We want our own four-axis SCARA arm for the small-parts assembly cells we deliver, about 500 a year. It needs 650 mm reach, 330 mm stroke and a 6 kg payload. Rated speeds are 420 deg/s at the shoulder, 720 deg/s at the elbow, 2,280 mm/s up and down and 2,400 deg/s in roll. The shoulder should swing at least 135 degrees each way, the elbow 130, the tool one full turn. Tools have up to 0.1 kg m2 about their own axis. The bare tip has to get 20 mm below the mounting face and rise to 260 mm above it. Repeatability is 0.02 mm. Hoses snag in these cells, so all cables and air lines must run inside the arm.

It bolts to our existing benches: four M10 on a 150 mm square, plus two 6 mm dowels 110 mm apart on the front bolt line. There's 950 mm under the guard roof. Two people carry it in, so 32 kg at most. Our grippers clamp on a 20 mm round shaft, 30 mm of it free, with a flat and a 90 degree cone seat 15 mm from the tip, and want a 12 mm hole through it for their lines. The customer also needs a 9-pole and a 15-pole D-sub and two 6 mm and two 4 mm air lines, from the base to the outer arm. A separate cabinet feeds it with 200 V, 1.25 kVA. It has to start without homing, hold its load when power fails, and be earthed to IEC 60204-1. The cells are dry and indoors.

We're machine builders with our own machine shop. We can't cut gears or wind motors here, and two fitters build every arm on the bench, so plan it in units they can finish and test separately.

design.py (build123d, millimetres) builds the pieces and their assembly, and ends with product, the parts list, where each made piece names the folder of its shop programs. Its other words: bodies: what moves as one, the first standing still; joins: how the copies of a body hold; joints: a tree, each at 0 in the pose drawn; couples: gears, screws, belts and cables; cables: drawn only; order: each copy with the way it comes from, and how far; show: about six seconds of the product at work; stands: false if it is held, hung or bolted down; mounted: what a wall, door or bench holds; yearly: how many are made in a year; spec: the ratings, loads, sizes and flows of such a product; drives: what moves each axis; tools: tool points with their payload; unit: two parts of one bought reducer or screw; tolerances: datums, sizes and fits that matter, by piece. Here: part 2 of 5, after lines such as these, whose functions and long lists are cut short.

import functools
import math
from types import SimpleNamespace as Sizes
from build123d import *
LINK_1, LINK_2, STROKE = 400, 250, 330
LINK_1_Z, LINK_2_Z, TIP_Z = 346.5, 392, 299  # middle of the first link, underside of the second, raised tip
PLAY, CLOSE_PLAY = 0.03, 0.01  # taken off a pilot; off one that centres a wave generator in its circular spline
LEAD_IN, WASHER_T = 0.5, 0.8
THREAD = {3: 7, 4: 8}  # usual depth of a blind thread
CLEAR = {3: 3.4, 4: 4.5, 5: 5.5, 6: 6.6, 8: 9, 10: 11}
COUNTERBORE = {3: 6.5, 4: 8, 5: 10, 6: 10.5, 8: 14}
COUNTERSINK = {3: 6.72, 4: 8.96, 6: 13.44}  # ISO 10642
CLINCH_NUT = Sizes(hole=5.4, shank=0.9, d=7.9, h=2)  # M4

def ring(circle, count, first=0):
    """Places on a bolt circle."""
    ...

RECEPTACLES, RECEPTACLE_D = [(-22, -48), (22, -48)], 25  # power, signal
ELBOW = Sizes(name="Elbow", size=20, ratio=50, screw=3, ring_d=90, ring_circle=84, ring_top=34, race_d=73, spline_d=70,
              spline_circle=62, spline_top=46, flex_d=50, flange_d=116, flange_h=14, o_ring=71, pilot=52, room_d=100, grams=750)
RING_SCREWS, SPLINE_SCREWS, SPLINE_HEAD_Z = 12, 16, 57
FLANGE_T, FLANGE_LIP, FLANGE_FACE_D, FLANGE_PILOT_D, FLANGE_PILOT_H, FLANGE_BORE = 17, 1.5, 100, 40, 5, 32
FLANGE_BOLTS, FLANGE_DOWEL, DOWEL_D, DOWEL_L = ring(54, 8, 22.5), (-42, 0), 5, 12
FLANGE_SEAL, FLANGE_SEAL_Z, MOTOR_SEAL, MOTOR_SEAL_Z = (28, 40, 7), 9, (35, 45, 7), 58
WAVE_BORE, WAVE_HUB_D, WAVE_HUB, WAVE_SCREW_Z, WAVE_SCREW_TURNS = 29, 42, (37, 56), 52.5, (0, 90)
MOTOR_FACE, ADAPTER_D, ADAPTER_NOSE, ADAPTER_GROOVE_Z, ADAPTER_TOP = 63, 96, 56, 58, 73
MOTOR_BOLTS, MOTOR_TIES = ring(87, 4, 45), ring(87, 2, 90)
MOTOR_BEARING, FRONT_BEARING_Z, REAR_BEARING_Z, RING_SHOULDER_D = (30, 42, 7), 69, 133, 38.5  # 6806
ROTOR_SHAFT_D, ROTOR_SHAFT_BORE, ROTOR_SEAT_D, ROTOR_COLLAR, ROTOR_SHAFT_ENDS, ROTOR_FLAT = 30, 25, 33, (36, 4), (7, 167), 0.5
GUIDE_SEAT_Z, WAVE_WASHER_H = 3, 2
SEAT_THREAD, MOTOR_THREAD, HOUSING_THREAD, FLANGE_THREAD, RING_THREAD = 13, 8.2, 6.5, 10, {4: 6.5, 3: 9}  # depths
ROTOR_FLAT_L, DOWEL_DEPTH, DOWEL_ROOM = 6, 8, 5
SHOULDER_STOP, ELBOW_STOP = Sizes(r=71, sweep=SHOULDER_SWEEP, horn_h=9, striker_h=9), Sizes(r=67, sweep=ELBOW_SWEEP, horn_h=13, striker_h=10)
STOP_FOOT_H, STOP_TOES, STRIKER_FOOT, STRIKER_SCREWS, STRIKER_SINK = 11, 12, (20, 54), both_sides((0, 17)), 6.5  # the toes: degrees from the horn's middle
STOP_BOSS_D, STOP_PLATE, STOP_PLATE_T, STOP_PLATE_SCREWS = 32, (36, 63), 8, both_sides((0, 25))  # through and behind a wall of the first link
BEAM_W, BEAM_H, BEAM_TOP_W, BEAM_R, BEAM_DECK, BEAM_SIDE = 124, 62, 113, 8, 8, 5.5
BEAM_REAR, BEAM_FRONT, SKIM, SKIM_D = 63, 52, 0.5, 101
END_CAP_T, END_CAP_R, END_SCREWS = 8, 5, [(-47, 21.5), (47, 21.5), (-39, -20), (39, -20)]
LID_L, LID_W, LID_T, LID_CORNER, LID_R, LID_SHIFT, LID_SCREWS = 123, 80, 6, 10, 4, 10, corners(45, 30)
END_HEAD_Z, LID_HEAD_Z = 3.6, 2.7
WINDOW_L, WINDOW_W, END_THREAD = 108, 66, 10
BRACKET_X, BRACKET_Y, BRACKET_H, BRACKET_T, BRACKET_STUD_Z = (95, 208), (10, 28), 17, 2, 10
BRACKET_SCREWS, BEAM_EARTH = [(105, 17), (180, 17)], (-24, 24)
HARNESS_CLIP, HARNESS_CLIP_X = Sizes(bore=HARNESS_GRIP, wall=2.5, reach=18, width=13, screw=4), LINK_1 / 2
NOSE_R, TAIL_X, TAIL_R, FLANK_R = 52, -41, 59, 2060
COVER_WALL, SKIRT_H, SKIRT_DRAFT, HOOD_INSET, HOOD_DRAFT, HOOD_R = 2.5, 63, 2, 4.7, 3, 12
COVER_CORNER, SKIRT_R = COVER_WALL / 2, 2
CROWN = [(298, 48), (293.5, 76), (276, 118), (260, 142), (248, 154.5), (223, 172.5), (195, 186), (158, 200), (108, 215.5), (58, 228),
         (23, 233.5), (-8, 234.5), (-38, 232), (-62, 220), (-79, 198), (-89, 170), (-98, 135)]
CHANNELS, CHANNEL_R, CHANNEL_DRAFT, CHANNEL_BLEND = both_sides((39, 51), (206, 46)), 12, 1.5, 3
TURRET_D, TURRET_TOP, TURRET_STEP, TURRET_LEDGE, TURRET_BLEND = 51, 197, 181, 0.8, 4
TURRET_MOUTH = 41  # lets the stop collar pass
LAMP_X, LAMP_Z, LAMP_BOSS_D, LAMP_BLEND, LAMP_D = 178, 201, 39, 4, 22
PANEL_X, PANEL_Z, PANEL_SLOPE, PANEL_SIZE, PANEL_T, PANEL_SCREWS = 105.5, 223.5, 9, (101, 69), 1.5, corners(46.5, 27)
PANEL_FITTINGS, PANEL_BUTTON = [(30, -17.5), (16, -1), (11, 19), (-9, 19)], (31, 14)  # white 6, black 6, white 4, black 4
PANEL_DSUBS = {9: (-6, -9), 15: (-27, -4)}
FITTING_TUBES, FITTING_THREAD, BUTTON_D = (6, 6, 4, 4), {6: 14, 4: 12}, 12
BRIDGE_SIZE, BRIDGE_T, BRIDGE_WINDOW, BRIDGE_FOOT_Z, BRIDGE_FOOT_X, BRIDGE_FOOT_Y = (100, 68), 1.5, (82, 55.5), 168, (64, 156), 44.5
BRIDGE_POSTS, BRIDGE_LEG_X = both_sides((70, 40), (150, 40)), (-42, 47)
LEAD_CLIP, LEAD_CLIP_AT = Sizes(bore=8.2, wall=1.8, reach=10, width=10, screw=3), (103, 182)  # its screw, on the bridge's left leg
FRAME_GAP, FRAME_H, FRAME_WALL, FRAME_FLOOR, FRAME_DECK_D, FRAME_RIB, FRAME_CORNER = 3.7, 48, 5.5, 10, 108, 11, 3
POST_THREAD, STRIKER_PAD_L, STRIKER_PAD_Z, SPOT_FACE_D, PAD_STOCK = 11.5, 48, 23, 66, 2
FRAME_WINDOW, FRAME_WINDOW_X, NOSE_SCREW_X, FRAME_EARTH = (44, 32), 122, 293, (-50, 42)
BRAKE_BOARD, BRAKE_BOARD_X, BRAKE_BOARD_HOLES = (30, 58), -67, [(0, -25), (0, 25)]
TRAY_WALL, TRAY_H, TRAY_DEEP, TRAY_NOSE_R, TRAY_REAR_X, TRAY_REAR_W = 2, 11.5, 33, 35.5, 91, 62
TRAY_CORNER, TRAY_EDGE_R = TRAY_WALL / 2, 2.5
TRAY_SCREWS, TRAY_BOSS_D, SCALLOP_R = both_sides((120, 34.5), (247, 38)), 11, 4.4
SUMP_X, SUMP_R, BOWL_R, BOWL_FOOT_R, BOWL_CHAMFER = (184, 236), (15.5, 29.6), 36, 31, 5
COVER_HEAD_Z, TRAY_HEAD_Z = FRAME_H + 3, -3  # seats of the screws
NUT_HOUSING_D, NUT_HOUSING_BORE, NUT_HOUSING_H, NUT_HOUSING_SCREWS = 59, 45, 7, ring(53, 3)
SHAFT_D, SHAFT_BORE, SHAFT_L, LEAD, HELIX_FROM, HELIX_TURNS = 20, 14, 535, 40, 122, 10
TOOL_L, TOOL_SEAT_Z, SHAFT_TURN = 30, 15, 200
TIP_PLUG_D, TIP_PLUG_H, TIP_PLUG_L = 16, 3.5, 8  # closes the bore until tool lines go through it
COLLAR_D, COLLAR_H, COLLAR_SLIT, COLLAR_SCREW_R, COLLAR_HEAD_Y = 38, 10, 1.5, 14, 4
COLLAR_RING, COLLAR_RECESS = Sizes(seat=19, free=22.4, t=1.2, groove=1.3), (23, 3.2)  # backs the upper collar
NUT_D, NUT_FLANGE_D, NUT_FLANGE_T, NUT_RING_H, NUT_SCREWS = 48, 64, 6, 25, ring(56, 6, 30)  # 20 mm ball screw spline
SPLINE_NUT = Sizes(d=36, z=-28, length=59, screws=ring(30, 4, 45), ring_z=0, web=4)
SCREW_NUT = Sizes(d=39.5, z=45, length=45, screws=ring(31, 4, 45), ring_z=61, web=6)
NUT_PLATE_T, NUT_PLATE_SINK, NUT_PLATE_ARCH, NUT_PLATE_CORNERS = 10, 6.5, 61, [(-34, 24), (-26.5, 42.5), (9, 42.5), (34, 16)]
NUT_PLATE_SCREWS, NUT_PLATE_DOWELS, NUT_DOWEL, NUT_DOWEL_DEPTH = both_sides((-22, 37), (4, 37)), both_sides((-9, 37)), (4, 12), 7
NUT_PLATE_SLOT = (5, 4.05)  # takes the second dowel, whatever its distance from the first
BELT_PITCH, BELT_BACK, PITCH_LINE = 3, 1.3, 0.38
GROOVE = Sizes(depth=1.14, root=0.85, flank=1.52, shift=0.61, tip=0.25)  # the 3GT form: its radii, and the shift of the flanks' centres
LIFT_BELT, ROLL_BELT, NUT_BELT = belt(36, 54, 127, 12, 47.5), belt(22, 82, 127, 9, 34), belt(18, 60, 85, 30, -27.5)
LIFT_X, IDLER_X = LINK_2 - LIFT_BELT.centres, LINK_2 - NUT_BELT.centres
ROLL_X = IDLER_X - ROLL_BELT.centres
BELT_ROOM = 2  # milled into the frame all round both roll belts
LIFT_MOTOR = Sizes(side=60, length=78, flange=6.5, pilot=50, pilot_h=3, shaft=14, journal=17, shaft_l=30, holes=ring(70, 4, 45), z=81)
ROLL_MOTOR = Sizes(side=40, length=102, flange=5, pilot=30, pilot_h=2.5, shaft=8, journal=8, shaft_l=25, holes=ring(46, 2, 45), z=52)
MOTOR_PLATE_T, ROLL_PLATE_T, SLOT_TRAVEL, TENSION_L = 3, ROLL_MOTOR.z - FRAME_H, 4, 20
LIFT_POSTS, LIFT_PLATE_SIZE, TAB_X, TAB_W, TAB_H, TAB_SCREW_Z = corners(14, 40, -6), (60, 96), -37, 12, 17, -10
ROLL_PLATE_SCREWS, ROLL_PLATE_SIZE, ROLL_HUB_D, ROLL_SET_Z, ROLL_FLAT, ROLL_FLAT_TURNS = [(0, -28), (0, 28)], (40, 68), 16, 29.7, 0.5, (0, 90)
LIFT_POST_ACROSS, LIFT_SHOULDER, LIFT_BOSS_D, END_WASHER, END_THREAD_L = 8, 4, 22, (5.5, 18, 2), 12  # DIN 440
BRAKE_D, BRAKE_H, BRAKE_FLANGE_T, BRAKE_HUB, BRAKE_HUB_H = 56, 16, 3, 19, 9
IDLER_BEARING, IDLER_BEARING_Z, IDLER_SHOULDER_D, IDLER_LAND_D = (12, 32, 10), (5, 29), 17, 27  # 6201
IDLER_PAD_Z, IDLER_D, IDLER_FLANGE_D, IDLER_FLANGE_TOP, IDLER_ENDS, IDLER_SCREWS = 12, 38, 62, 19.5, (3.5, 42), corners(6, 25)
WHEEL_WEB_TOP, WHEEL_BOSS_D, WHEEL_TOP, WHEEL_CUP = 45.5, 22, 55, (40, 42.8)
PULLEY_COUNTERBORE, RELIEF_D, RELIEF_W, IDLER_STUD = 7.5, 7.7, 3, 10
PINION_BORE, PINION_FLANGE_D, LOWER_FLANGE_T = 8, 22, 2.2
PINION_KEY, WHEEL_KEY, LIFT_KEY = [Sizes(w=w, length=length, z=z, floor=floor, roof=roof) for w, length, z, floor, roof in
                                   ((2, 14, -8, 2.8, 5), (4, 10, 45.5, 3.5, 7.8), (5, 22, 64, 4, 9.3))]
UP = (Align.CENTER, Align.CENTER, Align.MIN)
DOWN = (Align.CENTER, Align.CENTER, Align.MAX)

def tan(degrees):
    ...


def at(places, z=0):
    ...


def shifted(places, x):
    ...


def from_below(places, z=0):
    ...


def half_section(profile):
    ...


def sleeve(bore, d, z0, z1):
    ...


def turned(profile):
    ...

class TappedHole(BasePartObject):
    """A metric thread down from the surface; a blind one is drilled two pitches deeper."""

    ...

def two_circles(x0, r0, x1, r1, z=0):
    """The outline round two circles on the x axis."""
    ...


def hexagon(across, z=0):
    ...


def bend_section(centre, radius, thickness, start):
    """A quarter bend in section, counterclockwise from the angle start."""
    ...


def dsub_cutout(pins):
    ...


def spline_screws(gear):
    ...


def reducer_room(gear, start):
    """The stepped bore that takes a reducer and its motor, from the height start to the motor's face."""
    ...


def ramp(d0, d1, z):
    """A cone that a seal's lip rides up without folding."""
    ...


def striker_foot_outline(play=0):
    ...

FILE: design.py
def make_lip_seal(size):
    bore, d, h = size
    return turned([(bore - 0.4, h - 1.5), (bore + 2, h - 3), (bore + 2, 0), (d, 0), (d, h), (d - 3, h), (d - 3, 1.5), (bore + 4.5, 1.5), (bore + 4.5, h), (bore + 1, h)])


def make_seal_sleeve():
    bore = ROTOR_SHAFT_D - 0.01  # pressed on, like a bearing
    return turned([(bore, WAVE_HUB[1], 0.3), *ramp(MOTOR_SEAL[0] - 1.5, MOTOR_SEAL[0], WAVE_HUB[1]), (MOTOR_SEAL[0], FRONT_BEARING_Z, 0.8), (bore, FRONT_BEARING_Z, 0.3)])


# ================================================================ first link
def beam_outline(side=0, deck=0):
    """The first link's section, across and up, or the room inside its walls."""
    w, top, h = BEAM_W / 2 - side, BEAM_TOP_W / 2 - side + deck / 3, BEAM_H / 2 - deck
    with BuildSketch() as outline:
        with BuildLine():
            ThreePointArc((top, -h), (w, 0), (top, h))
            Line((top, h), (-top, h))
            ThreePointArc((-top, h), (-w, 0), (-top, -h))
            Line((-top, -h), (top, -h))
        make_face()
        if not side:
            fillet(outline.vertices(), BEAM_R)
    return outline.sketch


def beam_section():
    with BuildSketch() as room:
        add(beam_outline(BEAM_SIDE, BEAM_DECK))
        with Locations(*END_SCREWS):  # beads for the end caps' screws
            Circle(5, mode=Mode.SUBTRACT)
        with Locations(*[(x + math.copysign(5, x), y) for x, y in END_SCREWS if y > 0]):
            Rectangle(10, 10, mode=Mode.SUBTRACT)
        fillet([v for v in room.vertices() if abs(abs(v.X) - END_SCREWS[1][0]) > 0.1], 2)
    with BuildSketch() as section:
        add(beam_outline())
        add(room.sketch, mode=Mode.SUBTRACT)
    return section.sketch


# Each joint seen from inside the first link: z = 0 on the outside of the wall that carries it, x toward the other joint.
BEAM_JOINTS = [Pos(0, 0, -BEAM_H / 2), Pos(LINK_1, 0, BEAM_H / 2) * Rot(0, 180, 0)]
BEAM_STOPS = [joint * Pos(stop.r, 0) * Rot(180, 0, 0) for joint, stop in zip(BEAM_JOINTS, (SHOULDER_STOP, ELBOW_STOP))]  # z points out of the wall


def make_first_link():
    with BuildPart() as link:
        extrude(Plane.YZ.offset(-BEAM_REAR) * beam_section(), BEAM_REAR + LINK_1 + BEAM_FRONT, dir=(1, 0, 0))
        for joint in BEAM_JOINTS:
            with Locations(joint):
                Cylinder(SKIM_D / 2, 2 * SKIM, mode=Mode.SUBTRACT)
                with Locations(*from_below([(0, 0)], SKIM)):
                    CounterSinkHole(FLANGE_PILOT_D / 2, FLANGE_PILOT_D / 2 + LEAD_IN, BEAM_DECK, 90)
                with Locations(*from_below(FLANGE_BOLTS)):
                    Hole(CLEAR[6] / 2, BEAM_DECK + 1)
                with Locations(*from_below([FLANGE_DOWEL])):
                    Hole(DOWEL_D / 2 + 0.01, DOWEL_ROOM)
                with Locations(*[(x + LID_SHIFT, y, BEAM_H) for x, y in LID_SCREWS]):
                    TappedHole(3, BEAM_DECK + 1, blind=False)
            with BuildSketch(Plane(joint * Pos(LID_SHIFT, 0, BEAM_H))):
                SlotOverall(WINDOW_L, WINDOW_W)
            extrude(amount=-BEAM_DECK - 1, mode=Mode.SUBTRACT)
        with Locations(*BEAM_STOPS):
            Hole(STOP_BOSS_D / 2, BEAM_DECK + 1)
            with Locations(*STOP_PLATE_SCREWS):
                CounterSinkHole(CLEAR[6] / 2, COUNTERSINK[6] / 2, BEAM_DECK + 1, 90)
        with Locations(*from_below(BRACKET_SCREWS, -BEAM_H / 2)):
            CounterSinkHole(CLEAR[4] / 2, COUNTERSINK[4] / 2, BEAM_DECK + 1, 90)
        with Locations(*from_below([BEAM_EARTH], -BEAM_H / 2)):
            TappedHole(4, BEAM_DECK + 1, blind=False)
        for end in END_PLANES:
            with Locations(*[end.location * Pos(x, y) for x, y in END_SCREWS]):
                TappedHole(4, END_THREAD)
    return link.part


END_PLANES = [Plane((-BEAM_REAR, 0, 0), (0, -1, 0), (-1, 0, 0)), Plane((LINK_1 + BEAM_FRONT, 0, 0), (0, 1, 0), (1, 0, 0))]


def make_end_cap():
    with BuildPart() as cap:
        extrude(beam_outline(), END_CAP_T, dir=(0, 0, 1))
        fillet(cap.edges().group_by(Axis.Z)[-1], END_CAP_R)
        with Locations(*at(END_SCREWS, END_CAP_T)):
            CounterBoreHole(CLEAR[4] / 2, COUNTERBORE[4] / 2, END_CAP_T - END_HEAD_Z)
    return cap.part


def lid_outline():
    with BuildSketch() as outline:
        Circle(LID_L / 2)
        Rectangle(LID_L + 2, LID_W, mode=Mode.INTERSECT)
        fillet([v for v in outline.vertices() if abs(v.Y) > 1], LID_CORNER)
    return outline.sketch


def make_lid():
    with BuildPart() as lid:
        extrude(lid_outline(), LID_T)
        fillet(lid.edges().group_by(Axis.Z)[-1], LID_R)
        with Locations(*at(LID_SCREWS, LID_T)):
            CounterBoreHole(CLEAR[3] / 2, COUNTERBORE[3] / 2, LID_T - LID_HEAD_Z)
    return lid.part


BRACKET_STUD = Plane((HARNESS_CLIP_X, BRACKET_Y[1], BRACKET_STUD_Z), (-1, 0, 0), (0, 1, 0)).location  # on the outside of the upstand


def make_harness_bracket():
    t, (start, end), (inner, outer) = BRACKET_T, BRACKET_X, BRACKET_Y
    with BuildPart() as bracket:
        with BuildSketch(Plane.YZ.offset(start)):
            add(bend_section((outer - 2 * t, 2 * t), t, t, 270))
            with Locations((inner, 0)):
                Rectangle(outer - 2 * t - inner, t, align=Align.MIN)
            with Locations((outer - t, 2 * t)):
                Rectangle(t, BRACKET_H - 2 * t, align=Align.MIN)
        extrude(amount=end - start)
        with Locations(*BRACKET_SCREWS):
            Hole(CLINCH_NUT.hole / 2)
        with Locations(BRACKET_STUD):
            Hole(4 / 2, t)
    return bracket.part


# ================================================================ second link
def link_plan(inset, z):
    """The second link's outline: a circle at each end and two flat arcs between."""
    tail, nose, span = Vector(TAIL_X, 0), Vector(LINK_2, 0), LINK_2 - TAIL_X
    along = ((FLANK_R - TAIL_R) ** 2 - (FLANK_R - NOSE_R) ** 2 + span ** 2) / (2 * span)
    centre = tail + Vector(along, -math.sqrt((FLANK_R - TAIL_R) ** 2 - along ** 2))
    rear, widest, front = [centre + way.normalized() * (FLANK_R - inset) for way in (tail - centre, Vector(0, 1), nose - centre)]
    points = [rear, tail - (TAIL_R - inset, 0), *(Vector(p.X, -p.Y) for p in (rear, widest, front)), nose + (NOSE_R - inset, 0), front, widest, rear]
    arcs = [Edge.make_three_point_arc(*points[k:k + 3]) for k in (0, 2, 4, 6)]
    return Pos(0, 0, z) * Face(Wire(arcs))


def crown_outline(wall):
    """The cover seen from the side."""
    line = Edge.make_spline(CROWN)
    if wall:
        line = Edge.make_spline([line @ (k / 30) + (line % (k / 30)).rotate(Axis.Z, 90) * wall for k in range(31)])
    front, rear, base = line @ 0, line @ 1, SKIRT_H - 25
    return Plane.XZ * Face(Wire([line, *Wire.make_polygon([rear, (rear.X, base), (front.X, base), front], close=False).edges()]))


PANEL = Pos(PANEL_X, 0, PANEL_Z) * Rot(0, PANEL_SLOPE, 0)


def panel_opening(grow, z):
    with BuildSketch(Plane.XY.offset(z)) as outline:
        with Locations((PANEL_X, 0)):
            RectangleRounded(PANEL_SIZE[0] + 2 * grow, PANEL_SIZE[1] + 1 + 2 * grow, 3 + grow)
    return outline.sketch


def cover_skirt(wall):
    ledge = SKIRT_H - wall
    with BuildPart() as skirt:
        loft([link_plan(wall + z * tan(SKIRT_DRAFT), z) for z in (0, ledge)])
        fillet(skirt.edges().group_by(Axis.Z)[-1], COVER_CORNER if wall else SKIRT_R)
        if wall:  # both flanks get the same blend
            split(bisect_by=Plane.XZ)
            mirror(about=Plane.XZ)
        for x, y in CHANNELS:  # each channel's floor rises toward the middle
            side, reach = math.copysign(1, y), CHANNEL_R + wall + 1
            with BuildSketch(Plane.YZ.offset(x)):
                Polygon((y + side * 3, ledge), (y - side * reach, ledge + (reach + 3) * tan(25)), (y - side * reach, ledge), align=None)
            extrude(amount=CHANNEL_R + wall + 0.5, both=True)
        if wall:
            with Locations(*at(CHANNELS, FRAME_H)):  # bosses round the screws' wells
                Cone(6.6, 7.1, SKIRT_H - FRAME_H + 8, align=UP, mode=Mode.SUBTRACT)
    return skirt.part


def cover_hood(wall):
    """What stands on the skirt: the arched crown and the four screw channels."""
    low, high = SKIRT_H - 15, PANEL_Z + 20
    with BuildPart() as hood:
        loft([link_plan(HOOD_INSET + wall + (z - SKIRT_H) * tan(HOOD_DRAFT), z) for z in (low, high)])
        extrude(crown_outline(wall), 80, both=True, mode=Mode.INTERSECT)
        fillet([e for e in max(hood.faces(), key=lambda face: face.center().Z).edges() if e.center().Z > low + 1], HOOD_R - wall)
        channel = Solid.make_loft([Wire.make_circle(CHANNEL_R + wall + (z - SKIRT_H) * tan(CHANNEL_DRAFT), Plane.XY.offset(z)) for z in (low - 10, SKIRT_H, high)])
        with Locations(*CHANNELS):
            add(channel, mode=Mode.SUBTRACT)
        channels = [face for face in hood.faces(Select.LAST) if any(math.dist(place, (face.center().X, face.center().Y)) < 1.5 * (CHANNEL_R + wall) for place in CHANNELS)]
        fillet([e for face in channels for e in face.edges() if e.center().Z > low + 1], COVER_CORNER if wall else CHANNEL_BLEND)
        split(bisect_by=Plane.XY.offset(SKIRT_H - wall))
    return hood.part


def blend_edges(builder):
    """Where the last boss has met the hood."""
    return [e for e in builder.edges(Select.NEW) if e.geom_type not in (GeomType.CIRCLE, GeomType.LINE)]


@functools.cache
def cover_body(wall=0):
    """The cover's outside or, with its wall, the room in it."""
    hood = cover_hood(wall)
    with BuildPart() as lamp_boss:  # blended all round, and then cut down to its face
        add(hood)
        r, face = LAMP_BOSS_D / 2 - wall, LAMP_Z - wall
        with Locations((LAMP_X, 0, face)):
            Cone(r + 30 * tan(HOOD_DRAFT), r - 30 * tan(HOOD_DRAFT), 60)
        fillet(blend_edges(lamp_boss), LAMP_BLEND + wall)
        with Locations((LAMP_X, 0, face)):
            Cylinder(LAMP_BOSS_D / 2 + 2 * LAMP_BLEND, 30, align=DOWN, mode=Mode.INTERSECT)
    with BuildPart() as body:
        add(hood)
        grow, high = 0.5 + COVER_WALL - wall, PANEL_Z + 20
        loft([panel_opening(grow + (high - z) * tan(1), z) for z in (PANEL_Z - 45, high)])  # the panel's plinth
        if not wall:
            fillet(body.edges(Select.NEW), COVER_CORNER)
        split(bisect_by=Plane(PANEL * Pos(0, 0, -0.8)), keep=Keep.BOTTOM)
        d, foot, step, top = TURRET_D - 2 * wall, 100, TURRET_STEP - wall, TURRET_TOP - wall
        neck = d - 2 * TURRET_LEDGE
        with Locations((LINK_2, 0)):
            add(turned([(0, foot), (d + 2 * (step - foot) * tan(HOOD_DRAFT), foot), (d, step), (neck, step), (neck - 2 * (top - step) * tan(1), top), (0, top)]))
        fillet(blend_edges(body), TURRET_BLEND + wall)
        if wall:
            fillet(body.edges().filter_by_position(Axis.Z, top - 0.01, top + 0.01).filter_by(GeomType.CIRCLE), COVER_CORNER)
        add(lamp_boss.part)
        add(cover_skirt(wall))
    return body.part


def cover_holes():
    """Screw wells and the holes for lamp and shaft."""
    well = turned([(0, FRAME_H), (CLEAR[4], FRAME_H), (CLEAR[4] + 0.1, COVER_HEAD_Z), (8.4, COVER_HEAD_Z), (9.2, SKIRT_H + 8), (0, SKIRT_H + 8)])
    roof = [Pos(x, 0, z) * turned([(0, -COVER_WALL), (d, -COVER_WALL), (d + 0.1, 0), (0, 0)]) for x, z, d in ((LAMP_X, LAMP_Z, LAMP_D + 0.4), (LINK_2, TURRET_TOP, TURRET_MOUTH))]
    return [Pos(x, y) * well for x, y in CHANNELS] + roof


def make_cover():
    with BuildPart() as cover:
        add(cover_body())
        add(cover_holes(), mode=Mode.SUBTRACT)
        add(cover_body(COVER_WALL), mode=Mode.SUBTRACT)
    return cover.part


FRAME_POST_HOLES = CHANNELS + BRIDGE_POSTS + shifted(LIFT_POSTS, LIFT_X) + shifted(NUT_PLATE_SCREWS, LINK_2) + shifted(ROLL_PLATE_SCREWS, ROLL_X) + [FRAME_EARTH]
FRAME_BOARD_HOLES, FRAME_DOWELS = shifted(BRAKE_BOARD_HOLES, BRAKE_BOARD_X), shifted(NUT_PLATE_DOWELS, LINK_2)
ELBOW_Z = LINK_1_Z + BEAM_H / 2 - SKIM - LINK_2_Z
SPLINE_PAD_Z = SPLINE_NUT.ring_z + NUT_RING_H - NUT_FLANGE_T


def frame_casting(stock=0):
    """The frame as cast, drawn upward from a parting at its underside, with stock on its top and underside."""
    lean, depth = tan(SKIRT_DRAFT), FRAME_H - FRAME_FLOOR
    skin = [link_plan(FRAME_GAP + z * lean, z) for z in (-stock, FRAME_H + stock)]
    margin = depth * lean + FRAME_CORNER
    with BuildSketch() as floor:  # the pockets' floors, less their corner radius
        add(link_plan(FRAME_GAP + FRAME_WALL + FRAME_H * lean + margin, 0))
        Circle(FRAME_DECK_D / 2 + margin, mode=Mode.SUBTRACT)
        with Locations(*[(x, y + math.copysign(20, y)) for x, y in FRAME_POST_HOLES + FRAME_BOARD_HOLES + FRAME_DOWELS]):  # each post is a rib that runs into the wall
            SlotCenterToCenter(40, FRAME_RIB + 2 * margin, rotation=90, mode=Mode.SUBTRACT)
    pockets = [Face(face.outer_wire().offset_2d(FRAME_CORNER)) for face in floor.faces() if face.area > 200]
    with BuildPart() as room:
        for pocket in pockets:
            extrude(Pos(0, 0, FRAME_FLOOR) * pocket, depth + 5, dir=(0, 0, 1), taper=-SKIRT_DRAFT)
        fillet(room.edges().group_by(Axis.Z)[0], FRAME_CORNER - 0.5)
        with BuildSketch(Plane.XZ):  # across the floor: the pad over the striker, a rib, and the raised floor under the spline nut
            with Locations((ELBOW_STOP.r, FRAME_FLOOR - 1)):
                Trapezoid(STRIKER_PAD_L, STRIKER_PAD_Z + 1 - FRAME_FLOOR, 75, align=(Align.CENTER, Align.MIN))
            with Locations((FRAME_WINDOW_X + 28, FRAME_FLOOR - 1)):
                Trapezoid(12, 8, 65, align=(Align.CENTER, Align.MIN))
            with Locations((LINK_2 - 38, FRAME_FLOOR - 1)):
                Trapezoid(100, SPLINE_PAD_Z + PAD_STOCK + 1 - FRAME_FLOOR, 60, align=Align.MIN)
        extrude(amount=TAIL_R, both=True, mode=Mode.SUBTRACT)
        r, rise = IDLER_FLANGE_D / 2 - 3, IDLER_PAD_Z + PAD_STOCK + 1 - FRAME_FLOOR
        with Locations((IDLER_X, 0, FRAME_FLOOR - 1)):  # the pad under the intermediate housing
            Cone(r + rise, r, rise, align=UP, mode=Mode.SUBTRACT)
    with BuildPart() as casting:
        loft(skin)
        add(room.part, mode=Mode.SUBTRACT)
    return casting.part


def belt_room(stage, x):
    """The outline that leaves room round a belt whose small pulley stands at x."""
    small, large = [pulley_d(teeth) / 2 + BELT_BACK + BELT_ROOM for teeth in (stage.small, stage.large)]
    return two_circles(x, small, x + stage.centres, large)


NUT_BELT_ROOF, ROLL_BELT_FLOOR = NUT_BELT.z + NUT_BELT.width + BELT_ROOM, ROLL_BELT.z - BELT_ROOM


def make_second_link_frame():
    with BuildPart() as frame:
        add(frame_casting())
        bore = [(ELBOW.room_d + 4, -ELBOW_Z), *reducer_room(ELBOW, -ELBOW_Z), (ELBOW.pilot + 4, MOTOR_FACE), (ELBOW.pilot + 4, MOTOR_FACE + 1), (0, MOTOR_FACE + 1), (0, 0), (ELBOW.room_d + 4, 0)]
        with Locations((0, 0, ELBOW_Z)):
            add(turned(bore), mode=Mode.SUBTRACT)
        with Locations(*at(spline_screws(ELBOW), FRAME_H)):
            CounterBoreHole(CLEAR[3] / 2, COUNTERBORE[3] / 2, MOTOR_FACE - SPLINE_HEAD_Z, MOTOR_FACE - ELBOW.spline_top)
        with Locations(*at(MOTOR_BOLTS, FRAME_H)):
            TappedHole(4, MOTOR_THREAD)
        with Locations(*at(FRAME_POST_HOLES, FRAME_H)):
            TappedHole(4, POST_THREAD)
        with Locations(*at(FRAME_DOWELS, FRAME_H)):
            Hole(NUT_DOWEL[0] / 2, NUT_DOWEL_DEPTH)
        extrude(belt_room(NUT_BELT, IDLER_X), NUT_BELT_ROOF, dir=(0, 0, 1), mode=Mode.SUBTRACT)
        extrude(Pos(0, 0, ROLL_BELT_FLOOR) * belt_room(ROLL_BELT, ROLL_X), FRAME_H, dir=(0, 0, 1), mode=Mode.SUBTRACT)
        with Locations(*at(FRAME_BOARD_HOLES, FRAME_H), *from_below(TRAY_SCREWS)):
            TappedHole(3, THREAD[3])
        with Locations((LINK_2, 0, SPLINE_PAD_Z), (IDLER_X, 0, IDLER_PAD_Z)):
            Cylinder(SPOT_FACE_D / 2, FRAME_H, align=UP, mode=Mode.SUBTRACT)
        with Locations((LINK_2, 0, SPLINE_PAD_Z)):
            CounterSinkHole(NUT_D / 2, NUT_D / 2 + LEAD_IN, counter_sink_angle=90)
        with Locations(*at(shifted(NUT_SCREWS, LINK_2), SPLINE_PAD_Z)):
            TappedHole(4, SPLINE_PAD_Z, blind=False)
        extrude(Pos(ELBOW_STOP.r, 0) * striker_foot_outline(), STOP_FOOT_H, dir=(0, 0, 1), mode=Mode.SUBTRACT)
        with Locations(*from_below(shifted(STRIKER_SCREWS, ELBOW_STOP.r), STOP_FOOT_H)):
            TappedHole(6, STRIKER_PAD_Z - STOP_FOOT_H + 2, blind=False)
        with Locations(*from_below([(NOSE_SCREW_X, 0)])):
            TappedHole(4, THREAD[4])
        with BuildSketch():
            with Locations((IDLER_X, 0)):
                SlotCenterToCenter(SLOT_TRAVEL, IDLER_D + 1)
            with Locations(*shifted(IDLER_SCREWS, IDLER_X)):
                SlotCenterToCenter(SLOT_TRAVEL, CLEAR[4])
            with Locations((FRAME_WINDOW_X, 0)):
                RectangleRounded(*FRAME_WINDOW, 10)
        extrude(amount=IDLER_PAD_Z, mode=Mode.SUBTRACT)
    return frame.part


def tray_plan(inset, z):
    with BuildSketch(Plane.XY.offset(z)) as outline:
        r, half, rear = TRAY_NOSE_R - inset, TRAY_REAR_W / 2 - inset, TRAY_REAR_X + inset
        with BuildLine():
            Polyline((LINK_2, r), (rear, half), (rear, -half), (LINK_2, -r))
            ThreePointArc((LINK_2, -r), (LINK_2 + r, 0), (LINK_2, r))
        make_face()
        fillet(outline.vertices().group_by(Axis.X)[0], 9 - inset)
    return outline.sketch


@functools.cache
def tray_body(wall=0):
    """The belt tray's outside or, with its wall, the room in it."""
    edge = TRAY_CORNER if wall else TRAY_EDGE_R
    with BuildPart() as pan:
        loft([tray_plan(wall + depth * tan(3), -depth) for depth in (0, TRAY_H - wall)])
        fillet(pan.edges().group_by(Axis.Z)[0], edge)
    with BuildPart() as sump:
        (rear, front), (rear_r, front_r) = SUMP_X, [r - wall for r in SUMP_R]
        loft([two_circles(rear - 3, rear_r + 2, front, front_r + 1, 4 - TRAY_H), two_circles(rear, rear_r, front, front_r, wall - TRAY_DEEP)])
        fillet(sump.edges().group_by(Axis.Z)[0], edge)
    with BuildPart() as bowl:
        side, floor = TRAY_DEEP - BOWL_CHAMFER - 0.35 * wall, TRAY_DEEP - wall
        revolve(half_section([(0, 0), (2 * (BOWL_R - wall), 0), (2 * (BOWL_R - wall - side * tan(3)), -side), (2 * (BOWL_FOOT_R - wall / 2), -floor), (0, -floor)]), Axis.Z)
        if wall:
            fillet(bowl.edges().filter_by(GeomType.CIRCLE).sort_by(Axis.Z)[:2], TRAY_CORNER)
    with BuildPart() as tray:
        add(pan.part)
        add(sump.part)
        fillet(tray.edges(Select.NEW), TRAY_CORNER + wall)
        add(Pos(LINK_2, 0) * bowl.part)
        with Locations(*TRAY_SCREWS):
            if wall:
                Cone(TRAY_BOSS_D / 2 - 0.1, TRAY_BOSS_D / 2 - 0.5, TRAY_H, align=DOWN, mode=Mode.SUBTRACT)
            else:
                Cone(TRAY_BOSS_D / 2 - 0.3, TRAY_BOSS_D / 2, TRAY_H - 0.5, align=DOWN)
                fillet([e for e in tray.edges(Select.NEW) if e.bounding_box().size.Z > TRAY_H / 2], TRAY_CORNER)
        top = 0 if wall else 0.5 - TRAY_H
        with Locations(*at(TRAY_SCREWS[2:], top)):  # scallops in the bowl let the driver reach the front screws
            Cone(SCALLOP_R + wall + 0.5, SCALLOP_R + wall, TRAY_DEEP + top + 1, align=DOWN, mode=Mode.SUBTRACT)
    return tray.part


def tray_holes():
    well = turned([(0, 0), (CLEAR[3], 0), (CLEAR[3] + 0.1, TRAY_HEAD_Z), (6.4, TRAY_HEAD_Z), (6.8, -TRAY_H - 1), (0, -TRAY_H - 1)])
    floor = [(x, y, CLEAR[3]) for x, y in shifted(NUT_HOUSING_SCREWS, LINK_2)] + [(LINK_2, 0, NUT_HOUSING_BORE)]
    return [Pos(x, y) * well for x, y in TRAY_SCREWS] + [Pos(x, y) * turned([(0, -TRAY_DEEP), (d + 0.1, -TRAY_DEEP), (d, TRAY_WALL - TRAY_DEEP), (0, TRAY_WALL - TRAY_DEEP)]) for x, y, d in floor]

def make_belt_tray():
    with BuildPart() as tray:
        add(tray_body())
        add([tray_body(TRAY_WALL), *tray_holes()], mode=Mode.SUBTRACT)
    return tray.part


def nut_housing_profile():
    return [(NUT_HOUSING_BORE, 0), (NUT_HOUSING_D, 0), (NUT_HOUSING_D, -NUT_HOUSING_H, 0.8), (41.5, -NUT_HOUSING_H), (41.5, 3 - NUT_HOUSING_H), (NUT_HOUSING_BORE, 3 - NUT_HOUSING_H)]


def make_nut_housing():
    with BuildPart() as housing:
        revolve(half_section(nut_housing_profile()), Axis.Z)
        with Locations(*NUT_HOUSING_SCREWS):
            TappedHole(3, 4.5)  # stays blind in the low housing
    return housing.part


def make_user_panel():
    with BuildPart() as panel:
        with BuildSketch():
            RectangleRounded(*PANEL_SIZE, 3)
            with Locations(*PANEL_SCREWS):
                Circle(CLEAR[3] / 2, mode=Mode.SUBTRACT)
            for d, place in [*zip([FITTING_THREAD[tube] for tube in FITTING_TUBES], PANEL_FITTINGS), (BUTTON_D, PANEL_BUTTON)]:
                with Locations(place):
                    Circle(d / 2 + 0.2, mode=Mode.SUBTRACT)
            for pins, place in PANEL_DSUBS.items():
                with Locations(place):
                    add(dsub_cutout(pins), rotation=90, mode=Mode.SUBTRACT)
        extrude(amount=PANEL_T)
    return panel.part


BRIDGE = PANEL * Pos(0, 0, -PANEL_T - BRIDGE_T)  # the underside of the bridge's deck
LEG_HOLE = Pos(LEAD_CLIP_AT[0], BRIDGE_SIZE[1] / 2, LEAD_CLIP_AT[1]) * Rot(-90, 0, 0)


def bridge_leg():
    """The flat part of a leg, as (x, z) in the link: along the deck's bend, then along the foot's."""
    upper = [(BRIDGE * Pos(x, 0, -BRIDGE_T)).position for x in BRIDGE_LEG_X]
    return [(p.X, p.Z) for p in upper] + [(x, BRIDGE_FOOT_Z + 2 * BRIDGE_T) for x in reversed(BRIDGE_FOOT_X)]


def make_panel_bridge():
    t, outer = BRIDGE_T, BRIDGE_SIZE[1] / 2
    with BuildPart() as bridge:
        with BuildSketch(Plane(BRIDGE * Plane.YZ.offset(BRIDGE_LEG_X[0]).location)):
            add(bend_section((outer - 2 * t, -t), t, t, 0))
        extrude(amount=BRIDGE_LEG_X[1] - BRIDGE_LEG_X[0])
        with BuildSketch(Plane.XZ.offset(-outer)):
            Polygon(*bridge_leg()[::-1], align=None)
        extrude(amount=t, dir=(0, -1, 0))
        with BuildSketch(Plane.YZ.offset(BRIDGE_FOOT_X[0])):
            add(bend_section((outer + t, BRIDGE_FOOT_Z + 2 * t), t, t, 180))
            with Locations((outer + t, BRIDGE_FOOT_Z)):
                Rectangle(BRIDGE_FOOT_Y - outer - t, t, align=Align.MIN)
        extrude(amount=BRIDGE_FOOT_X[1] - BRIDGE_FOOT_X[0])
        mirror(about=Plane.XZ)
        with BuildSketch(Plane(BRIDGE)):
            Rectangle(BRIDGE_SIZE[0], BRIDGE_SIZE[1] - 4 * t)
            RectangleRounded(*BRIDGE_WINDOW, 4, mode=Mode.SUBTRACT)
        extrude(amount=t)
        with Locations(*[BRIDGE * Pos(x, y, t) for x, y in PANEL_SCREWS]):
            Hole(CLEAR[3] / 2, t)
        with Locations(*at(BRIDGE_POSTS, BRIDGE_FOOT_Z + t)):
            Hole(CLEAR[4] / 2, t)
        with Locations(LEG_HOLE):
            Hole(CLEAR[3] / 2, t)
    return bridge.part


# ================================================================ belt drives
def pulley_d(teeth):
    return round(teeth * BELT_PITCH / math.pi - 2 * PITCH_LINE, 2)


def toothed_outline(teeth, z=0):
    """A 3GT pulley's section: each groove has a round root, two hollow flanks and rounded tips."""
    r = pulley_d(teeth) / 2
    x = r - GROOVE.depth + GROOVE.root + math.sqrt((GROOVE.flank - GROOVE.root) ** 2 - GROOVE.shift ** 2)
    with BuildSketch() as groove:
        for side, mode in ((1, Mode.ADD), (-1, Mode.INTERSECT)):
            with Locations((x, side * GROOVE.shift)):
                Circle(GROOVE.flank, mode=mode)
        fillet(groove.vertices().sort_by(Axis.X)[0], GROOVE.root)
    with BuildSketch() as pitch:  # one groove, with half a tooth on each side
        Circle(r)
        Polygon((0, 0), *ring(4 * r, 1, -180 / teeth), *ring(4 * r, 1, 180 / teeth), align=None, mode=Mode.INTERSECT)
        add(groove.sketch, mode=Mode.SUBTRACT)
        fillet([v for v in pitch.vertices() if abs(Vector(v).length - r) < 1e-3 and abs(v.Y) < GROOVE.flank - GROOVE.tip], GROOVE.tip)
    arcs = pitch.edges().filter_by(GeomType.CIRCLE)
    return Face(Wire([Pos(0, 0, z) * Rot(0, 0, 360 * k / teeth) * arc for k in range(teeth) for arc in arcs]))


def rim(stage):
    """From and to which height a pulley has teeth."""
    return stage.z - 1, stage.z + stage.width + 1


def make_belt(stage):
    # Only the belt's back is drawn, without its teeth
    small, large = pulley_d(stage.small) / 2, pulley_d(stage.large) / 2
    with BuildPart() as loop:
        extrude(two_circles(0, small + BELT_BACK, stage.centres, large + BELT_BACK), stage.width)
        extrude(two_circles(0, small, stage.centres, large), stage.width, mode=Mode.SUBTRACT)
    return loop.part


def over_teeth(teeth):
    """The diameter at which the turning tool passes over the teeth of a pulley bar."""
    return pulley_d(teeth) + 1


def turned_from_pulley_bar(teeth, profile):
    low, high = min(p[1] for p in profile), max(p[1] for p in profile)
    with BuildPart() as pulley:
        extrude(toothed_outline(teeth, low - 1), high - low + 2, dir=(0, 0, 1))
        revolve(half_section(profile), Axis.Z, mode=Mode.INTERSECT)
    return pulley.part


def nut_pulley_profile(nut, stage, hub, mouth):
    """A cup that is screwed to a nut's lower end and carries its teeth up round the nut."""
    (hub_d, foot), (low, high), d = hub, rim(stage), over_teeth(stage.large)
    return [(SHAFT_D + 0.8, foot), (hub_d, foot, LEAD_IN), (hub_d, low), (d, low), (d, high), *mouth, (nut.d + 1, nut.z + 4),
            (nut.d, nut.z + 4, 0.3), (nut.d, nut.z), (SHAFT_D + 0.8, nut.z)]


def screw_pulley_profile():
    return nut_pulley_profile(SCREW_NUT, LIFT_BELT, (45, SCREW_NUT.z - SCREW_NUT.web - 4.5), [(SCREW_NUT.d + 1, rim(LIFT_BELT)[1], LEAD_IN)])


def spline_pulley_profile():
    relief, floor = NUT_D + 1.5, SPLINE_NUT.ring_z - 1  # the rim reaches up round the nut's bearing
    return nut_pulley_profile(SPLINE_NUT, NUT_BELT, (43, SPLINE_NUT.z - SPLINE_NUT.web), [(relief, rim(NUT_BELT)[1], 0.3), (relief, floor), (SPLINE_NUT.d + 1, floor, LEAD_IN)])


def make_screw_nut_pulley():
    nut, foot = SCREW_NUT, screw_pulley_profile()[0][1]
    with BuildPart() as pulley:
        add(turned_from_pulley_bar(LIFT_BELT.large, screw_pulley_profile()))
        with Locations(*from_below(nut.screws, foot)):
            CounterBoreHole(CLEAR[4] / 2, PULLEY_COUNTERBORE / 2, nut.z - nut.web - foot, nut.z - foot)
    return pulley.part


def make_spline_nut_pulley():
    nut = SPLINE_NUT
    with BuildPart() as pulley:
        add(turned_from_pulley_bar(NUT_BELT.large, spline_pulley_profile()))
        with Locations(*from_below(nut.screws, nut.z - nut.web)):
            CounterSinkHole(CLEAR[4] / 2, COUNTERSINK[4] / 2, nut.web, 90)
    return pulley.part


BEARINGS_TOP, SPACER_Z = IDLER_BEARING_Z[1] + IDLER_BEARING[2], IDLER_BEARING_Z[0] + IDLER_BEARING[2]


def intermediate_pulley_profile():
    """A cup that hangs down round the housing, so that its belt runs at the height of the upper bearing."""
    (low, high), d, bore = rim(ROLL_BELT), over_teeth(ROLL_BELT.large), IDLER_BEARING[0]
    return [(bore, BEARINGS_TOP, 0.3), (68, BEARINGS_TOP), (68, low, LEAD_IN), (d, low), (d, high), (50, high), (50, WHEEL_WEB_TOP, LEAD_IN),
            (WHEEL_BOSS_D, WHEEL_WEB_TOP), (WHEEL_BOSS_D, WHEEL_TOP, LEAD_IN), (bore, WHEEL_TOP, 0.3)]


def hub_keyway(key, z0, z1):
    return Solid.make_box(key.roof, key.w, z1 - z0, Plane((0, -key.w / 2, z0)))


def key_outline(key):
    """A key's shape on the floor of its keyway."""
    with BuildSketch(Plane.YZ.offset(key.floor)) as outline:
        with Locations((0, key.z)):
            SlotOverall(key.length, key.w, rotation=90)
    return outline.sketch


def make_intermediate_pulley():
    with BuildPart() as pulley:
        add(turned_from_pulley_bar(ROLL_BELT.large, intermediate_pulley_profile()))
        revolve(half_section(sleeve(IDLER_SHOULDER_D, WHEEL_CUP[0], BEARINGS_TOP, WHEEL_CUP[1])), Axis.Z, mode=Mode.SUBTRACT)
        add(hub_keyway(WHEEL_KEY, BEARINGS_TOP, WHEEL_TOP), mode=Mode.SUBTRACT)
    return pulley.part


PINION = (NUT_BELT.z - 0.5, NUT_BELT.z + NUT_BELT.width + 0.5)
IDLER_THREAD = (WHEEL_TOP - 0.5, WHEEL_TOP + 13)


def intermediate_shaft_profile():
    """It ends short of the pinion's face, so that the lower flange clamps the pinion against the upper one."""
    (low, high), journal, (start, end), seat = PINION, IDLER_BEARING[0], IDLER_THREAD, PINION_BORE - 0.02
    return [(0, low + 0.5), (seat, low + 0.5, 0.3), (seat, high), (PINION_FLANGE_D, high), (PINION_FLANGE_D, high + 1), (IDLER_SHOULDER_D, high + 1),
            (IDLER_SHOULDER_D, IDLER_BEARING_Z[0]), (journal, IDLER_BEARING_Z[0]), (journal, start - RELIEF_W, 0.3), (RELIEF_D, start - RELIEF_W), (RELIEF_D, start),
            (IDLER_STUD, start), (IDLER_STUD, end, 1), (0, end)]


def make_intermediate_shaft():
    with BuildPart() as shaft:
        revolve(half_section(intermediate_shaft_profile()), Axis.Z)
        for key in (PINION_KEY, WHEEL_KEY):
            extrude(key_outline(key), key.w, dir=(1, 0, 0), mode=Mode.SUBTRACT)
        with Locations(*from_below([(0, 0)], PINION[0] + 0.5)):
            TappedHole(3, THREAD[3])
    return shaft.part


def spacer_profile():
    bore, length = IDLER_BEARING[0] + 0.1, IDLER_BEARING_Z[1] - SPACER_Z
    return [(bore, 0), (IDLER_SHOULDER_D, 0, 0.3), (IDLER_SHOULDER_D, length, 0.3), (bore, length)]


def make_intermediate_spacer():
    return turned(spacer_profile())


def lower_flange_profile():
    z = PINION[0] - LOWER_FLANGE_T
    return [(CLEAR[3], PINION[0]), (PINION_FLANGE_D, PINION[0]), (PINION_FLANGE_D, z, LEAD_IN), (COUNTERSINK[3], z), (CLEAR[3], z + (COUNTERSINK[3] - CLEAR[3]) / 2)]


def make_lower_pinion_flange():
    return turned(lower_flange_profile())


def intermediate_housing_profile():
    """The upper outer ring rests on the land. The lower one floats, and a wave washer under the land preloads the pair."""
    (foot, top), bore, lower, upper = IDLER_ENDS, IDLER_BEARING[1], SPACER_Z + WAVE_WASHER_H, IDLER_BEARING_Z[1]
    return [(bore, foot, LEAD_IN), (IDLER_D, foot, LEAD_IN), (IDLER_D, IDLER_PAD_Z), (IDLER_FLANGE_D, IDLER_PAD_Z, LEAD_IN), (IDLER_FLANGE_D, IDLER_FLANGE_TOP, LEAD_IN),
            (IDLER_D, IDLER_FLANGE_TOP), (IDLER_D, top, LEAD_IN), (bore, top, LEAD_IN), (bore, upper), (IDLER_LAND_D, upper), (IDLER_LAND_D, lower), (bore, lower)]


def make_intermediate_housing():
    with BuildPart() as housing:
        revolve(half_section(intermediate_housing_profile()), Axis.Z)
        with Locations(*at(IDLER_SCREWS, IDLER_FLANGE_TOP)):
            TappedHole(4, IDLER_FLANGE_TOP - IDLER_PAD_Z, blind=False)
    return housing.part


NUT_PLATE_H = SCREW_NUT.ring_z + NUT_RING_H - NUT_FLANGE_T - FRAME_H


def nut_plate_outline():
    with BuildSketch() as outline:
        Polygon(*[(x, -y) for x, y in NUT_PLATE_CORNERS], *reversed(NUT_PLATE_CORNERS), align=None)
        fillet(outline.vertices(), 8)
    return outline.sketch


def dowel_slot():
    with BuildSketch() as slot:
        with Locations(NUT_PLATE_DOWELS[1]):
            SlotOverall(*NUT_PLATE_SLOT, rotation=90)
    return slot.sketch


def make_screw_nut_plate():
    """It stands on two feet astride the lift belt; two dowels, in a hole and a slot, put its seat over the spline nut's."""
    with BuildPart() as plate:
        extrude(nut_plate_outline(), NUT_PLATE_H, dir=(0, 0, 1))
        Box(2 * NUT_FLANGE_D, NUT_PLATE_ARCH, NUT_PLATE_H - NUT_PLATE_T, align=UP, mode=Mode.SUBTRACT)
        with Locations((0, 0, NUT_PLATE_H)):
            CounterSinkHole(NUT_D / 2, NUT_D / 2 + LEAD_IN, counter_sink_angle=90)
        with Locations(*at(NUT_SCREWS, NUT_PLATE_H)):
            TappedHole(4, NUT_PLATE_T, blind=False)
        with Locations(*at(NUT_PLATE_SCREWS, NUT_PLATE_H)):
            CounterBoreHole(CLEAR[4] / 2, COUNTERBORE[4] / 2, NUT_PLATE_SINK)
        with Locations(*from_below(NUT_PLATE_DOWELS[:1])):
            Hole(NUT_DOWEL[0] / 2 + 0.01, NUT_DOWEL_DEPTH)
        extrude(dowel_slot(), NUT_DOWEL_DEPTH, dir=(0, 0, 1), mode=Mode.SUBTRACT)
    return plate.part


LIFT_POST_L, TAB_Y = LIFT_MOTOR.z - MOTOR_PLATE_T - FRAME_H, LIFT_POSTS[1][1]
TAB_SCREW = Pos(TAB_X, TAB_Y, TAB_SCREW_Z) * Rot(0, -90, 0)


def lift_plate_outline():
    """The flat part of the lift motor's plate, up to the bend of the tension screw's tab."""
    with BuildSketch() as outline:
        RectangleRounded(LIFT_PLATE_SIZE[0], LIFT_MOTOR.side + 4, 3)
        with Locations(((LIFT_POSTS[0][0] + LIFT_POSTS[2][0]) / 2, 0)):
            RectangleRounded(44, LIFT_PLATE_SIZE[1], 3)
        with Locations((TAB_X + 2 * MOTOR_PLATE_T, TAB_Y)):
            Rectangle(10, TAB_W, align=(Align.MIN, Align.CENTER))
        Circle(LIFT_MOTOR.pilot / 2 + 0.1, mode=Mode.SUBTRACT)
        with Locations(*LIFT_MOTOR.holes):
            Circle(CLEAR[4] / 2, mode=Mode.SUBTRACT)
        with Locations(*LIFT_POSTS):
            SlotCenterToCenter(SLOT_TRAVEL, CLEAR[4], mode=Mode.SUBTRACT)
    return outline.sketch


def make_lift_motor_plate():
    t = MOTOR_PLATE_T
    with BuildPart() as plate:
        extrude(lift_plate_outline(), t)
        with BuildSketch(Plane.XZ.offset(-TAB_Y)):
            add(bend_section((TAB_X + 2 * t, -t), t, t, 90))
            with Locations((TAB_X, -TAB_H)):
                Rectangle(t, TAB_H - t, align=Align.MIN)
        extrude(amount=TAB_W / 2, both=True)
        with Locations(TAB_SCREW):
            TappedHole(4, t, blind=False)
    return plate.part


def make_roll_motor_plate():
    with BuildPart() as plate:
        with BuildSketch():
            RectangleRounded(*ROLL_PLATE_SIZE, 3)
            Circle(ROLL_MOTOR.pilot / 2 + 0.1, mode=Mode.SUBTRACT)
            with Locations(*ROLL_PLATE_SCREWS):
                SlotCenterToCenter(SLOT_TRAVEL, CLEAR[4], mode=Mode.SUBTRACT)
        extrude(amount=ROLL_PLATE_T)
        with Locations(*at(ROLL_MOTOR.holes, ROLL_PLATE_T)):
            TappedHole(4, ROLL_PLATE_T, blind=False)
    return plate.part


def collar_profile():
    recess, floor = COLLAR_RECESS[0], COLLAR_H - COLLAR_RECESS[1]
    return [(SHAFT_D, 0, 0.3), (COLLAR_D, 0, LEAD_IN), (COLLAR_D, COLLAR_H, LEAD_IN), (recess, COLLAR_H, 0.3), (recess, floor), (SHAFT_D, floor)]


COLLAR_SCREW = Pos(COLLAR_SCREW_R, COLLAR_HEAD_Y, COLLAR_H / 2) * Rot(-90, 0, 0)


def collar_notch():
    """Room for the screw's head, open to the outside."""
    with BuildSketch(Plane(COLLAR_SCREW)) as notch:
        with Locations((4, 0)):
            SlotCenterToCenter(8, PULLEY_COUNTERBORE)
    return notch.sketch


def make_stop_collar():
    with BuildPart() as collar:
        revolve(half_section(collar_profile()), Axis.Z)
        Box(COLLAR_D, COLLAR_SLIT, COLLAR_H, align=(Align.MIN, Align.CENTER, Align.MIN), mode=Mode.SUBTRACT)
        extrude(collar_notch(), COLLAR_D / 2, mode=Mode.SUBTRACT)
        with Locations(COLLAR_SCREW):
            Hole(CLEAR[4] / 2, COLLAR_HEAD_Y)
            TappedHole(4, 25, blind=False)
    return collar.part


# ================================================================ bought units
COLLAR_RING_Z = SHAFT_L - COLLAR_RECESS[1]


def make_shaft():
    """Ball screw spline: two right-hand grooves, and four straight ones that run out at both ends, so that it slides into its spline nut."""
    r = SHAFT_D / 2 + 0.4
    groove = Solid.sweep(Face(Wire.make_circle(1.5, Plane.XZ.shift_origin((r, 0, 0)))), Wire([Edge.make_helix(LEAD, LEAD, r)]), is_frenet=True)
    with BuildPart() as shaft:
        revolve(half_section([(SHAFT_BORE, 0, LEAD_IN), (SHAFT_D, 0, LEAD_IN), (SHAFT_D, SHAFT_L, LEAD_IN), (SHAFT_BORE, SHAFT_L, LEAD_IN)]), Axis.Z)
        for turn in range(HELIX_TURNS):
            with Locations((0, 0, HELIX_FROM + turn * LEAD)):
                with PolarLocations(0, 2, 20):
                    add(groove, mode=Mode.SUBTRACT)
        with BuildSketch():
            with PolarLocations(r + 0.3, 4, 55):
                Circle(1.3)
        extrude(amount=SHAFT_L, mode=Mode.SUBTRACT)
        revolve(half_section(sleeve(COLLAR_RING.seat, SHAFT_D + 1, COLLAR_RING_Z, COLLAR_RING_Z + COLLAR_RING.groove)), Axis.Z, mode=Mode.SUBTRACT)
        with Locations((SHAFT_D / 2, 0, TOOL_SEAT_Z)):  # the tool's flat and cone seat
            Box(2, SHAFT_D, 10, mode=Mode.SUBTRACT)
        with Locations(Pos(0, SHAFT_D / 2 - 2, TOOL_SEAT_Z) * Rot(-90, 0, 0)):
            Cone(0, 2.5, 2.5, align=UP, mode=Mode.SUBTRACT)
    return shaft.part


def make_tip_plug():
    r = SHAFT_BORE / 2 + 0.04  # its skirt grips in the bore
    with BuildPart() as plug:
        with BuildSketch(Plane.XZ):
            with BuildLine():
                Polyline((TIP_PLUG_D / 2, 0), (r, 0), (r, TIP_PLUG_L - 1), (r - LEAD_IN, TIP_PLUG_L), (r - 1.5, TIP_PLUG_L), (r - 1.5, 0), (0, 0), (0, -TIP_PLUG_H))
                TangentArc((0, -TIP_PLUG_H), (TIP_PLUG_D / 2, 0), tangent=(1, 0))
            make_face()
        revolve(axis=Axis.Z)
    return plug.part


def nut_race(nut, gap):
    z, d = nut.ring_z, nut.d - PLAY + gap
    return [(d, z + 4 - gap), (43 + gap, z + 6 - gap), (43 + gap, z + NUT_RING_H - 6 + gap), (d, z + NUT_RING_H - 4 + gap)]


def make_nut(nut):
    d, bore, top = nut.d - PLAY, SHAFT_D + 0.04, nut.z + nut.length
    with BuildPart() as body:
        revolve(half_section([(bore, nut.z), (d, nut.z, 0.3), *nut_race(nut, 0), (d, top, 0.3), (bore, top)]), Axis.Z)
        with Locations(*from_below(nut.screws, nut.z)):
            TappedHole(4, THREAD[4])
        if nut is SPLINE_NUT:  # the rows of balls that run in the straight grooves
            with BuildSketch(Plane.XY.offset(nut.z + 8)):
                with PolarLocations(SHAFT_D / 2 + 0.7, 4, 55):
                    Circle(1.28)
            extrude(amount=nut.length - 16)
    return body.part


def make_nut_bearing(nut):
    z, top, bore, d = nut.ring_z, nut.ring_z + NUT_RING_H, nut.d - PLAY + 0.04, NUT_D - 0.02
    with BuildPart() as outer:
        revolve(half_section([(bore, z), *nut_race(nut, 0.04), (bore, top), (NUT_FLANGE_D, top, LEAD_IN), (NUT_FLANGE_D, top - NUT_FLANGE_T), (d, top - NUT_FLANGE_T), (d, z, LEAD_IN)]), Axis.Z)
        with Locations(*at(NUT_SCREWS, top)):
            Hole(CLEAR[4] / 2, NUT_FLANGE_T)
    return outer.part


def servo_plugs(motor):
    """Where the power and the encoder plug sit on a servomotor: on its side, near its end."""
    return [(motor.side / 2 + 6, side * 6.5, motor.length - 12) for side in (-1, 1)]


def make_servomotor(motor):
    with BuildPart() as case:
        with BuildSketch():
            RectangleRounded(motor.side, motor.side, 3)
        extrude(amount=motor.flange)
        with BuildSketch(Plane.XY.offset(motor.flange)):
            Rectangle(motor.side, motor.side)
            with PolarLocations(Vector(motor.holes[0]).length + 6, 4, 45):
                SlotOverall(21, 9, mode=Mode.SUBTRACT)
        extrude(amount=motor.length - motor.flange)
        Cylinder(motor.pilot / 2, motor.pilot_h, align=DOWN)
        with Locations(*[(x - 1, y, z) for x, y, z in servo_plugs(motor)]):
            Box(12, 11, 16)
        with Locations(*at(motor.holes, motor.flange)):
            Hole(CLEAR[4] / 2)
        Cylinder(motor.journal / 2 + 0.02, 2 * motor.length - 20, mode=Mode.SUBTRACT)
    return case.part


def make_lift_servomotor_shaft():
    motor, tip = LIFT_MOTOR, -LIFT_MOTOR.shaft_l
    with BuildPart() as shaft:
        revolve(half_section([(0, tip), (motor.shaft, tip, LEAD_IN), (motor.shaft, -LIFT_SHOULDER), (motor.journal, -LIFT_SHOULDER), (motor.journal, motor.length - 10), (0, motor.length - 10)]), Axis.Z)
        extrude(Pos(0, 0, -motor.z) * key_outline(LIFT_KEY), LIFT_KEY.w, dir=(1, 0, 0), mode=Mode.SUBTRACT)
        with Locations(*from_below([(0, 0)], tip)):
            TappedHole(5, END_THREAD_L)
    return shaft.part


def make_roll_servomotor_shaft():
    motor, tip = ROLL_MOTOR, -ROLL_MOTOR.shaft_l
    with BuildPart() as shaft:
        revolve(half_section([(0, tip), (motor.shaft, tip, LEAD_IN), (motor.shaft, motor.length - 10), (0, motor.length - 10)]), Axis.Z)
        with Locations(*[Rot(0, 0, turn) * Pos(motor.shaft / 2, 0, tip) for turn in ROLL_FLAT_TURNS]):
            Box(2 * ROLL_FLAT, motor.shaft, motor.shaft_l - 5, align=UP, mode=Mode.SUBTRACT)
    return shaft.part


def motor_pulley(stage, motor, hub_d, z0, z1):
    """Flanged, with a hub from z0 to z1."""
    (low, high), d = rim(stage), pulley_d(stage.small)
    with BuildPart() as pulley:
        extrude(toothed_outline(stage.small, low + 0.5), high - low - 1, dir=(0, 0, 1))
        with Locations((0, 0, low), (0, 0, high)):
            Cylinder(d / 2 + 2.5, 1)
        revolve(half_section(sleeve(0, hub_d, z0, z1)), Axis.Z)
        Cylinder(motor.shaft / 2 + 0.01, motor.z, align=UP, mode=Mode.SUBTRACT)
    return pulley.part


LIFT_PULLEY = (rim(LIFT_BELT)[0] - 0.5, LIFT_MOTOR.z - LIFT_SHOULDER - BRAKE_HUB_H)


def make_lift_motor_pulley():
    """It shares the motor's key with the brake hub, and the end screw clamps both against the shaft's shoulder."""
    with BuildPart() as pulley:
        add(motor_pulley(LIFT_BELT, LIFT_MOTOR, LIFT_BOSS_D, *LIFT_PULLEY))
        add(hub_keyway(LIFT_KEY, *LIFT_PULLEY), mode=Mode.SUBTRACT)
    return pulley.part


def make_roll_motor_pulley():
    with BuildPart() as pulley:
        add(motor_pulley(ROLL_BELT, ROLL_MOTOR, ROLL_HUB_D, ROLL_MOTOR.z - ROLL_MOTOR.shaft_l, ROLL_BELT.z))
        with Locations(*[Rot(0, 0, turn) * Pos(ROLL_HUB_D / 2, 0, ROLL_SET_Z) * Rot(0, 90, 0) for turn in ROLL_FLAT_TURNS]):
            TappedHole(4, ROLL_HUB_D / 2 - 3, blind=False)
    return pulley.part


def make_roll_pinion():
    with BuildPart() as pinion:
        extrude(toothed_outline(NUT_BELT.small, PINION[0]), PINION[1] - PINION[0], dir=(0, 0, 1))
        Hole(PINION_BORE / 2)
        add(hub_keyway(PINION_KEY, *PINION), mode=Mode.SUBTRACT)
    return pinion.part


def make_brake():
    """Spring-applied brake; z = 0 is the face of its flange, which is recessed over the motor's pilot."""
    recess = LIFT_MOTOR.pilot + 1
    with BuildPart() as brake:
        with BuildSketch():
            RectangleRounded(LIFT_MOTOR.side, LIFT_MOTOR.side, 4)
        extrude(amount=-BRAKE_FLANGE_T)
        Cylinder(BRAKE_D / 2, BRAKE_H, align=DOWN)
        revolve(half_section([(0, 0), (recess, 0), (recess, -0.5), (29, -0.5), (29, -3), (47, -3), (47, -7), (29, -7), (29, -BRAKE_H), (0, -BRAKE_H)]), Axis.Z, mode=Mode.SUBTRACT)
        with Locations(*LIFT_MOTOR.holes):
            Hole(CLEAR[4] / 2)
    return brake.part


def make_brake_disc():
    with BuildPart() as disc:
        with BuildSketch(Plane.XY.offset(-6.95)):
            Circle(23)
            Rectangle(BRAKE_HUB + 0.04, BRAKE_HUB + 0.04, rotation=45, mode=Mode.SUBTRACT)
        extrude(amount=3.9)
    return disc.part


def make_brake_hub():
    with BuildPart() as hub:
        with BuildSketch():
            RectangleRounded(BRAKE_HUB, BRAKE_HUB, 2, rotation=45)
            Circle(LIFT_MOTOR.shaft / 2 + 0.01, mode=Mode.SUBTRACT)
        extrude(amount=BRAKE_HUB_H)
        add(hub_keyway(LIFT_KEY, 0, BRAKE_HUB_H), mode=Mode.SUBTRACT)
    return hub.part


def make_air_fitting(tube):
    """Bulkhead push-in union; z = 0 is the panel's face."""
    d, body = FITTING_THREAD[tube], tube + 8
    release_ring = [(tube + 3, 18), (tube + 3, 21), (body - 1, 21), (body - 1, 22.5, LEAD_IN), (tube, 22.5, LEAD_IN)]
    with BuildPart() as fitting:
        revolve(half_section([(tube, -18), (d - 3, -18), (d - 3, -12), (d, -12), (d, 0), (body, 0), (body, 18, 1), *release_ring]), Axis.Z)
        extrude(hexagon(d + 3), 4)
        Cylinder(tube / 2, 10, mode=Mode.SUBTRACT)
    return fitting.part


def make_lamp_body():
    with BuildPart() as lamp:
        revolve(half_section([(0, -20), (LAMP_D - 3, -20), (LAMP_D - 3, -10), (LAMP_D, -10), (LAMP_D, 0), (30, 0), (30, 13, 1), (0, 13)]), Axis.Z)
        extrude(hexagon(30.5), 5)
    return lamp.part


def make_lamp_lens():
    with BuildPart() as lens:
        with Locations((0, 0, 13)):
            Cylinder(12.5, 13, align=UP)
        fillet(lens.edges().sort_by(Axis.Z)[-1], 9)
    return lens.part


def make_release_button():
    return turned([(0, -16), (BUTTON_D - 2, -16), (BUTTON_D - 2, -8), (BUTTON_D, -8), (BUTTON_D, 0), (16, 0), (16, 7, LEAD_IN), (12, 7), (12, 6), (11, 6), (11, 8, LEAD_IN), (0, 8)])


def make_receptacle():
    return turned([(0, -18), (RECEPTACLE_D - 3, -18), (RECEPTACLE_D - 3, -9), (RECEPTACLE_D, -9), (RECEPTACLE_D, 0), (32, 0), (32, 3, LEAD_IN), (27, 3), (27, 13, LEAD_IN), (23, 13), (23, 5), (0, 5)])
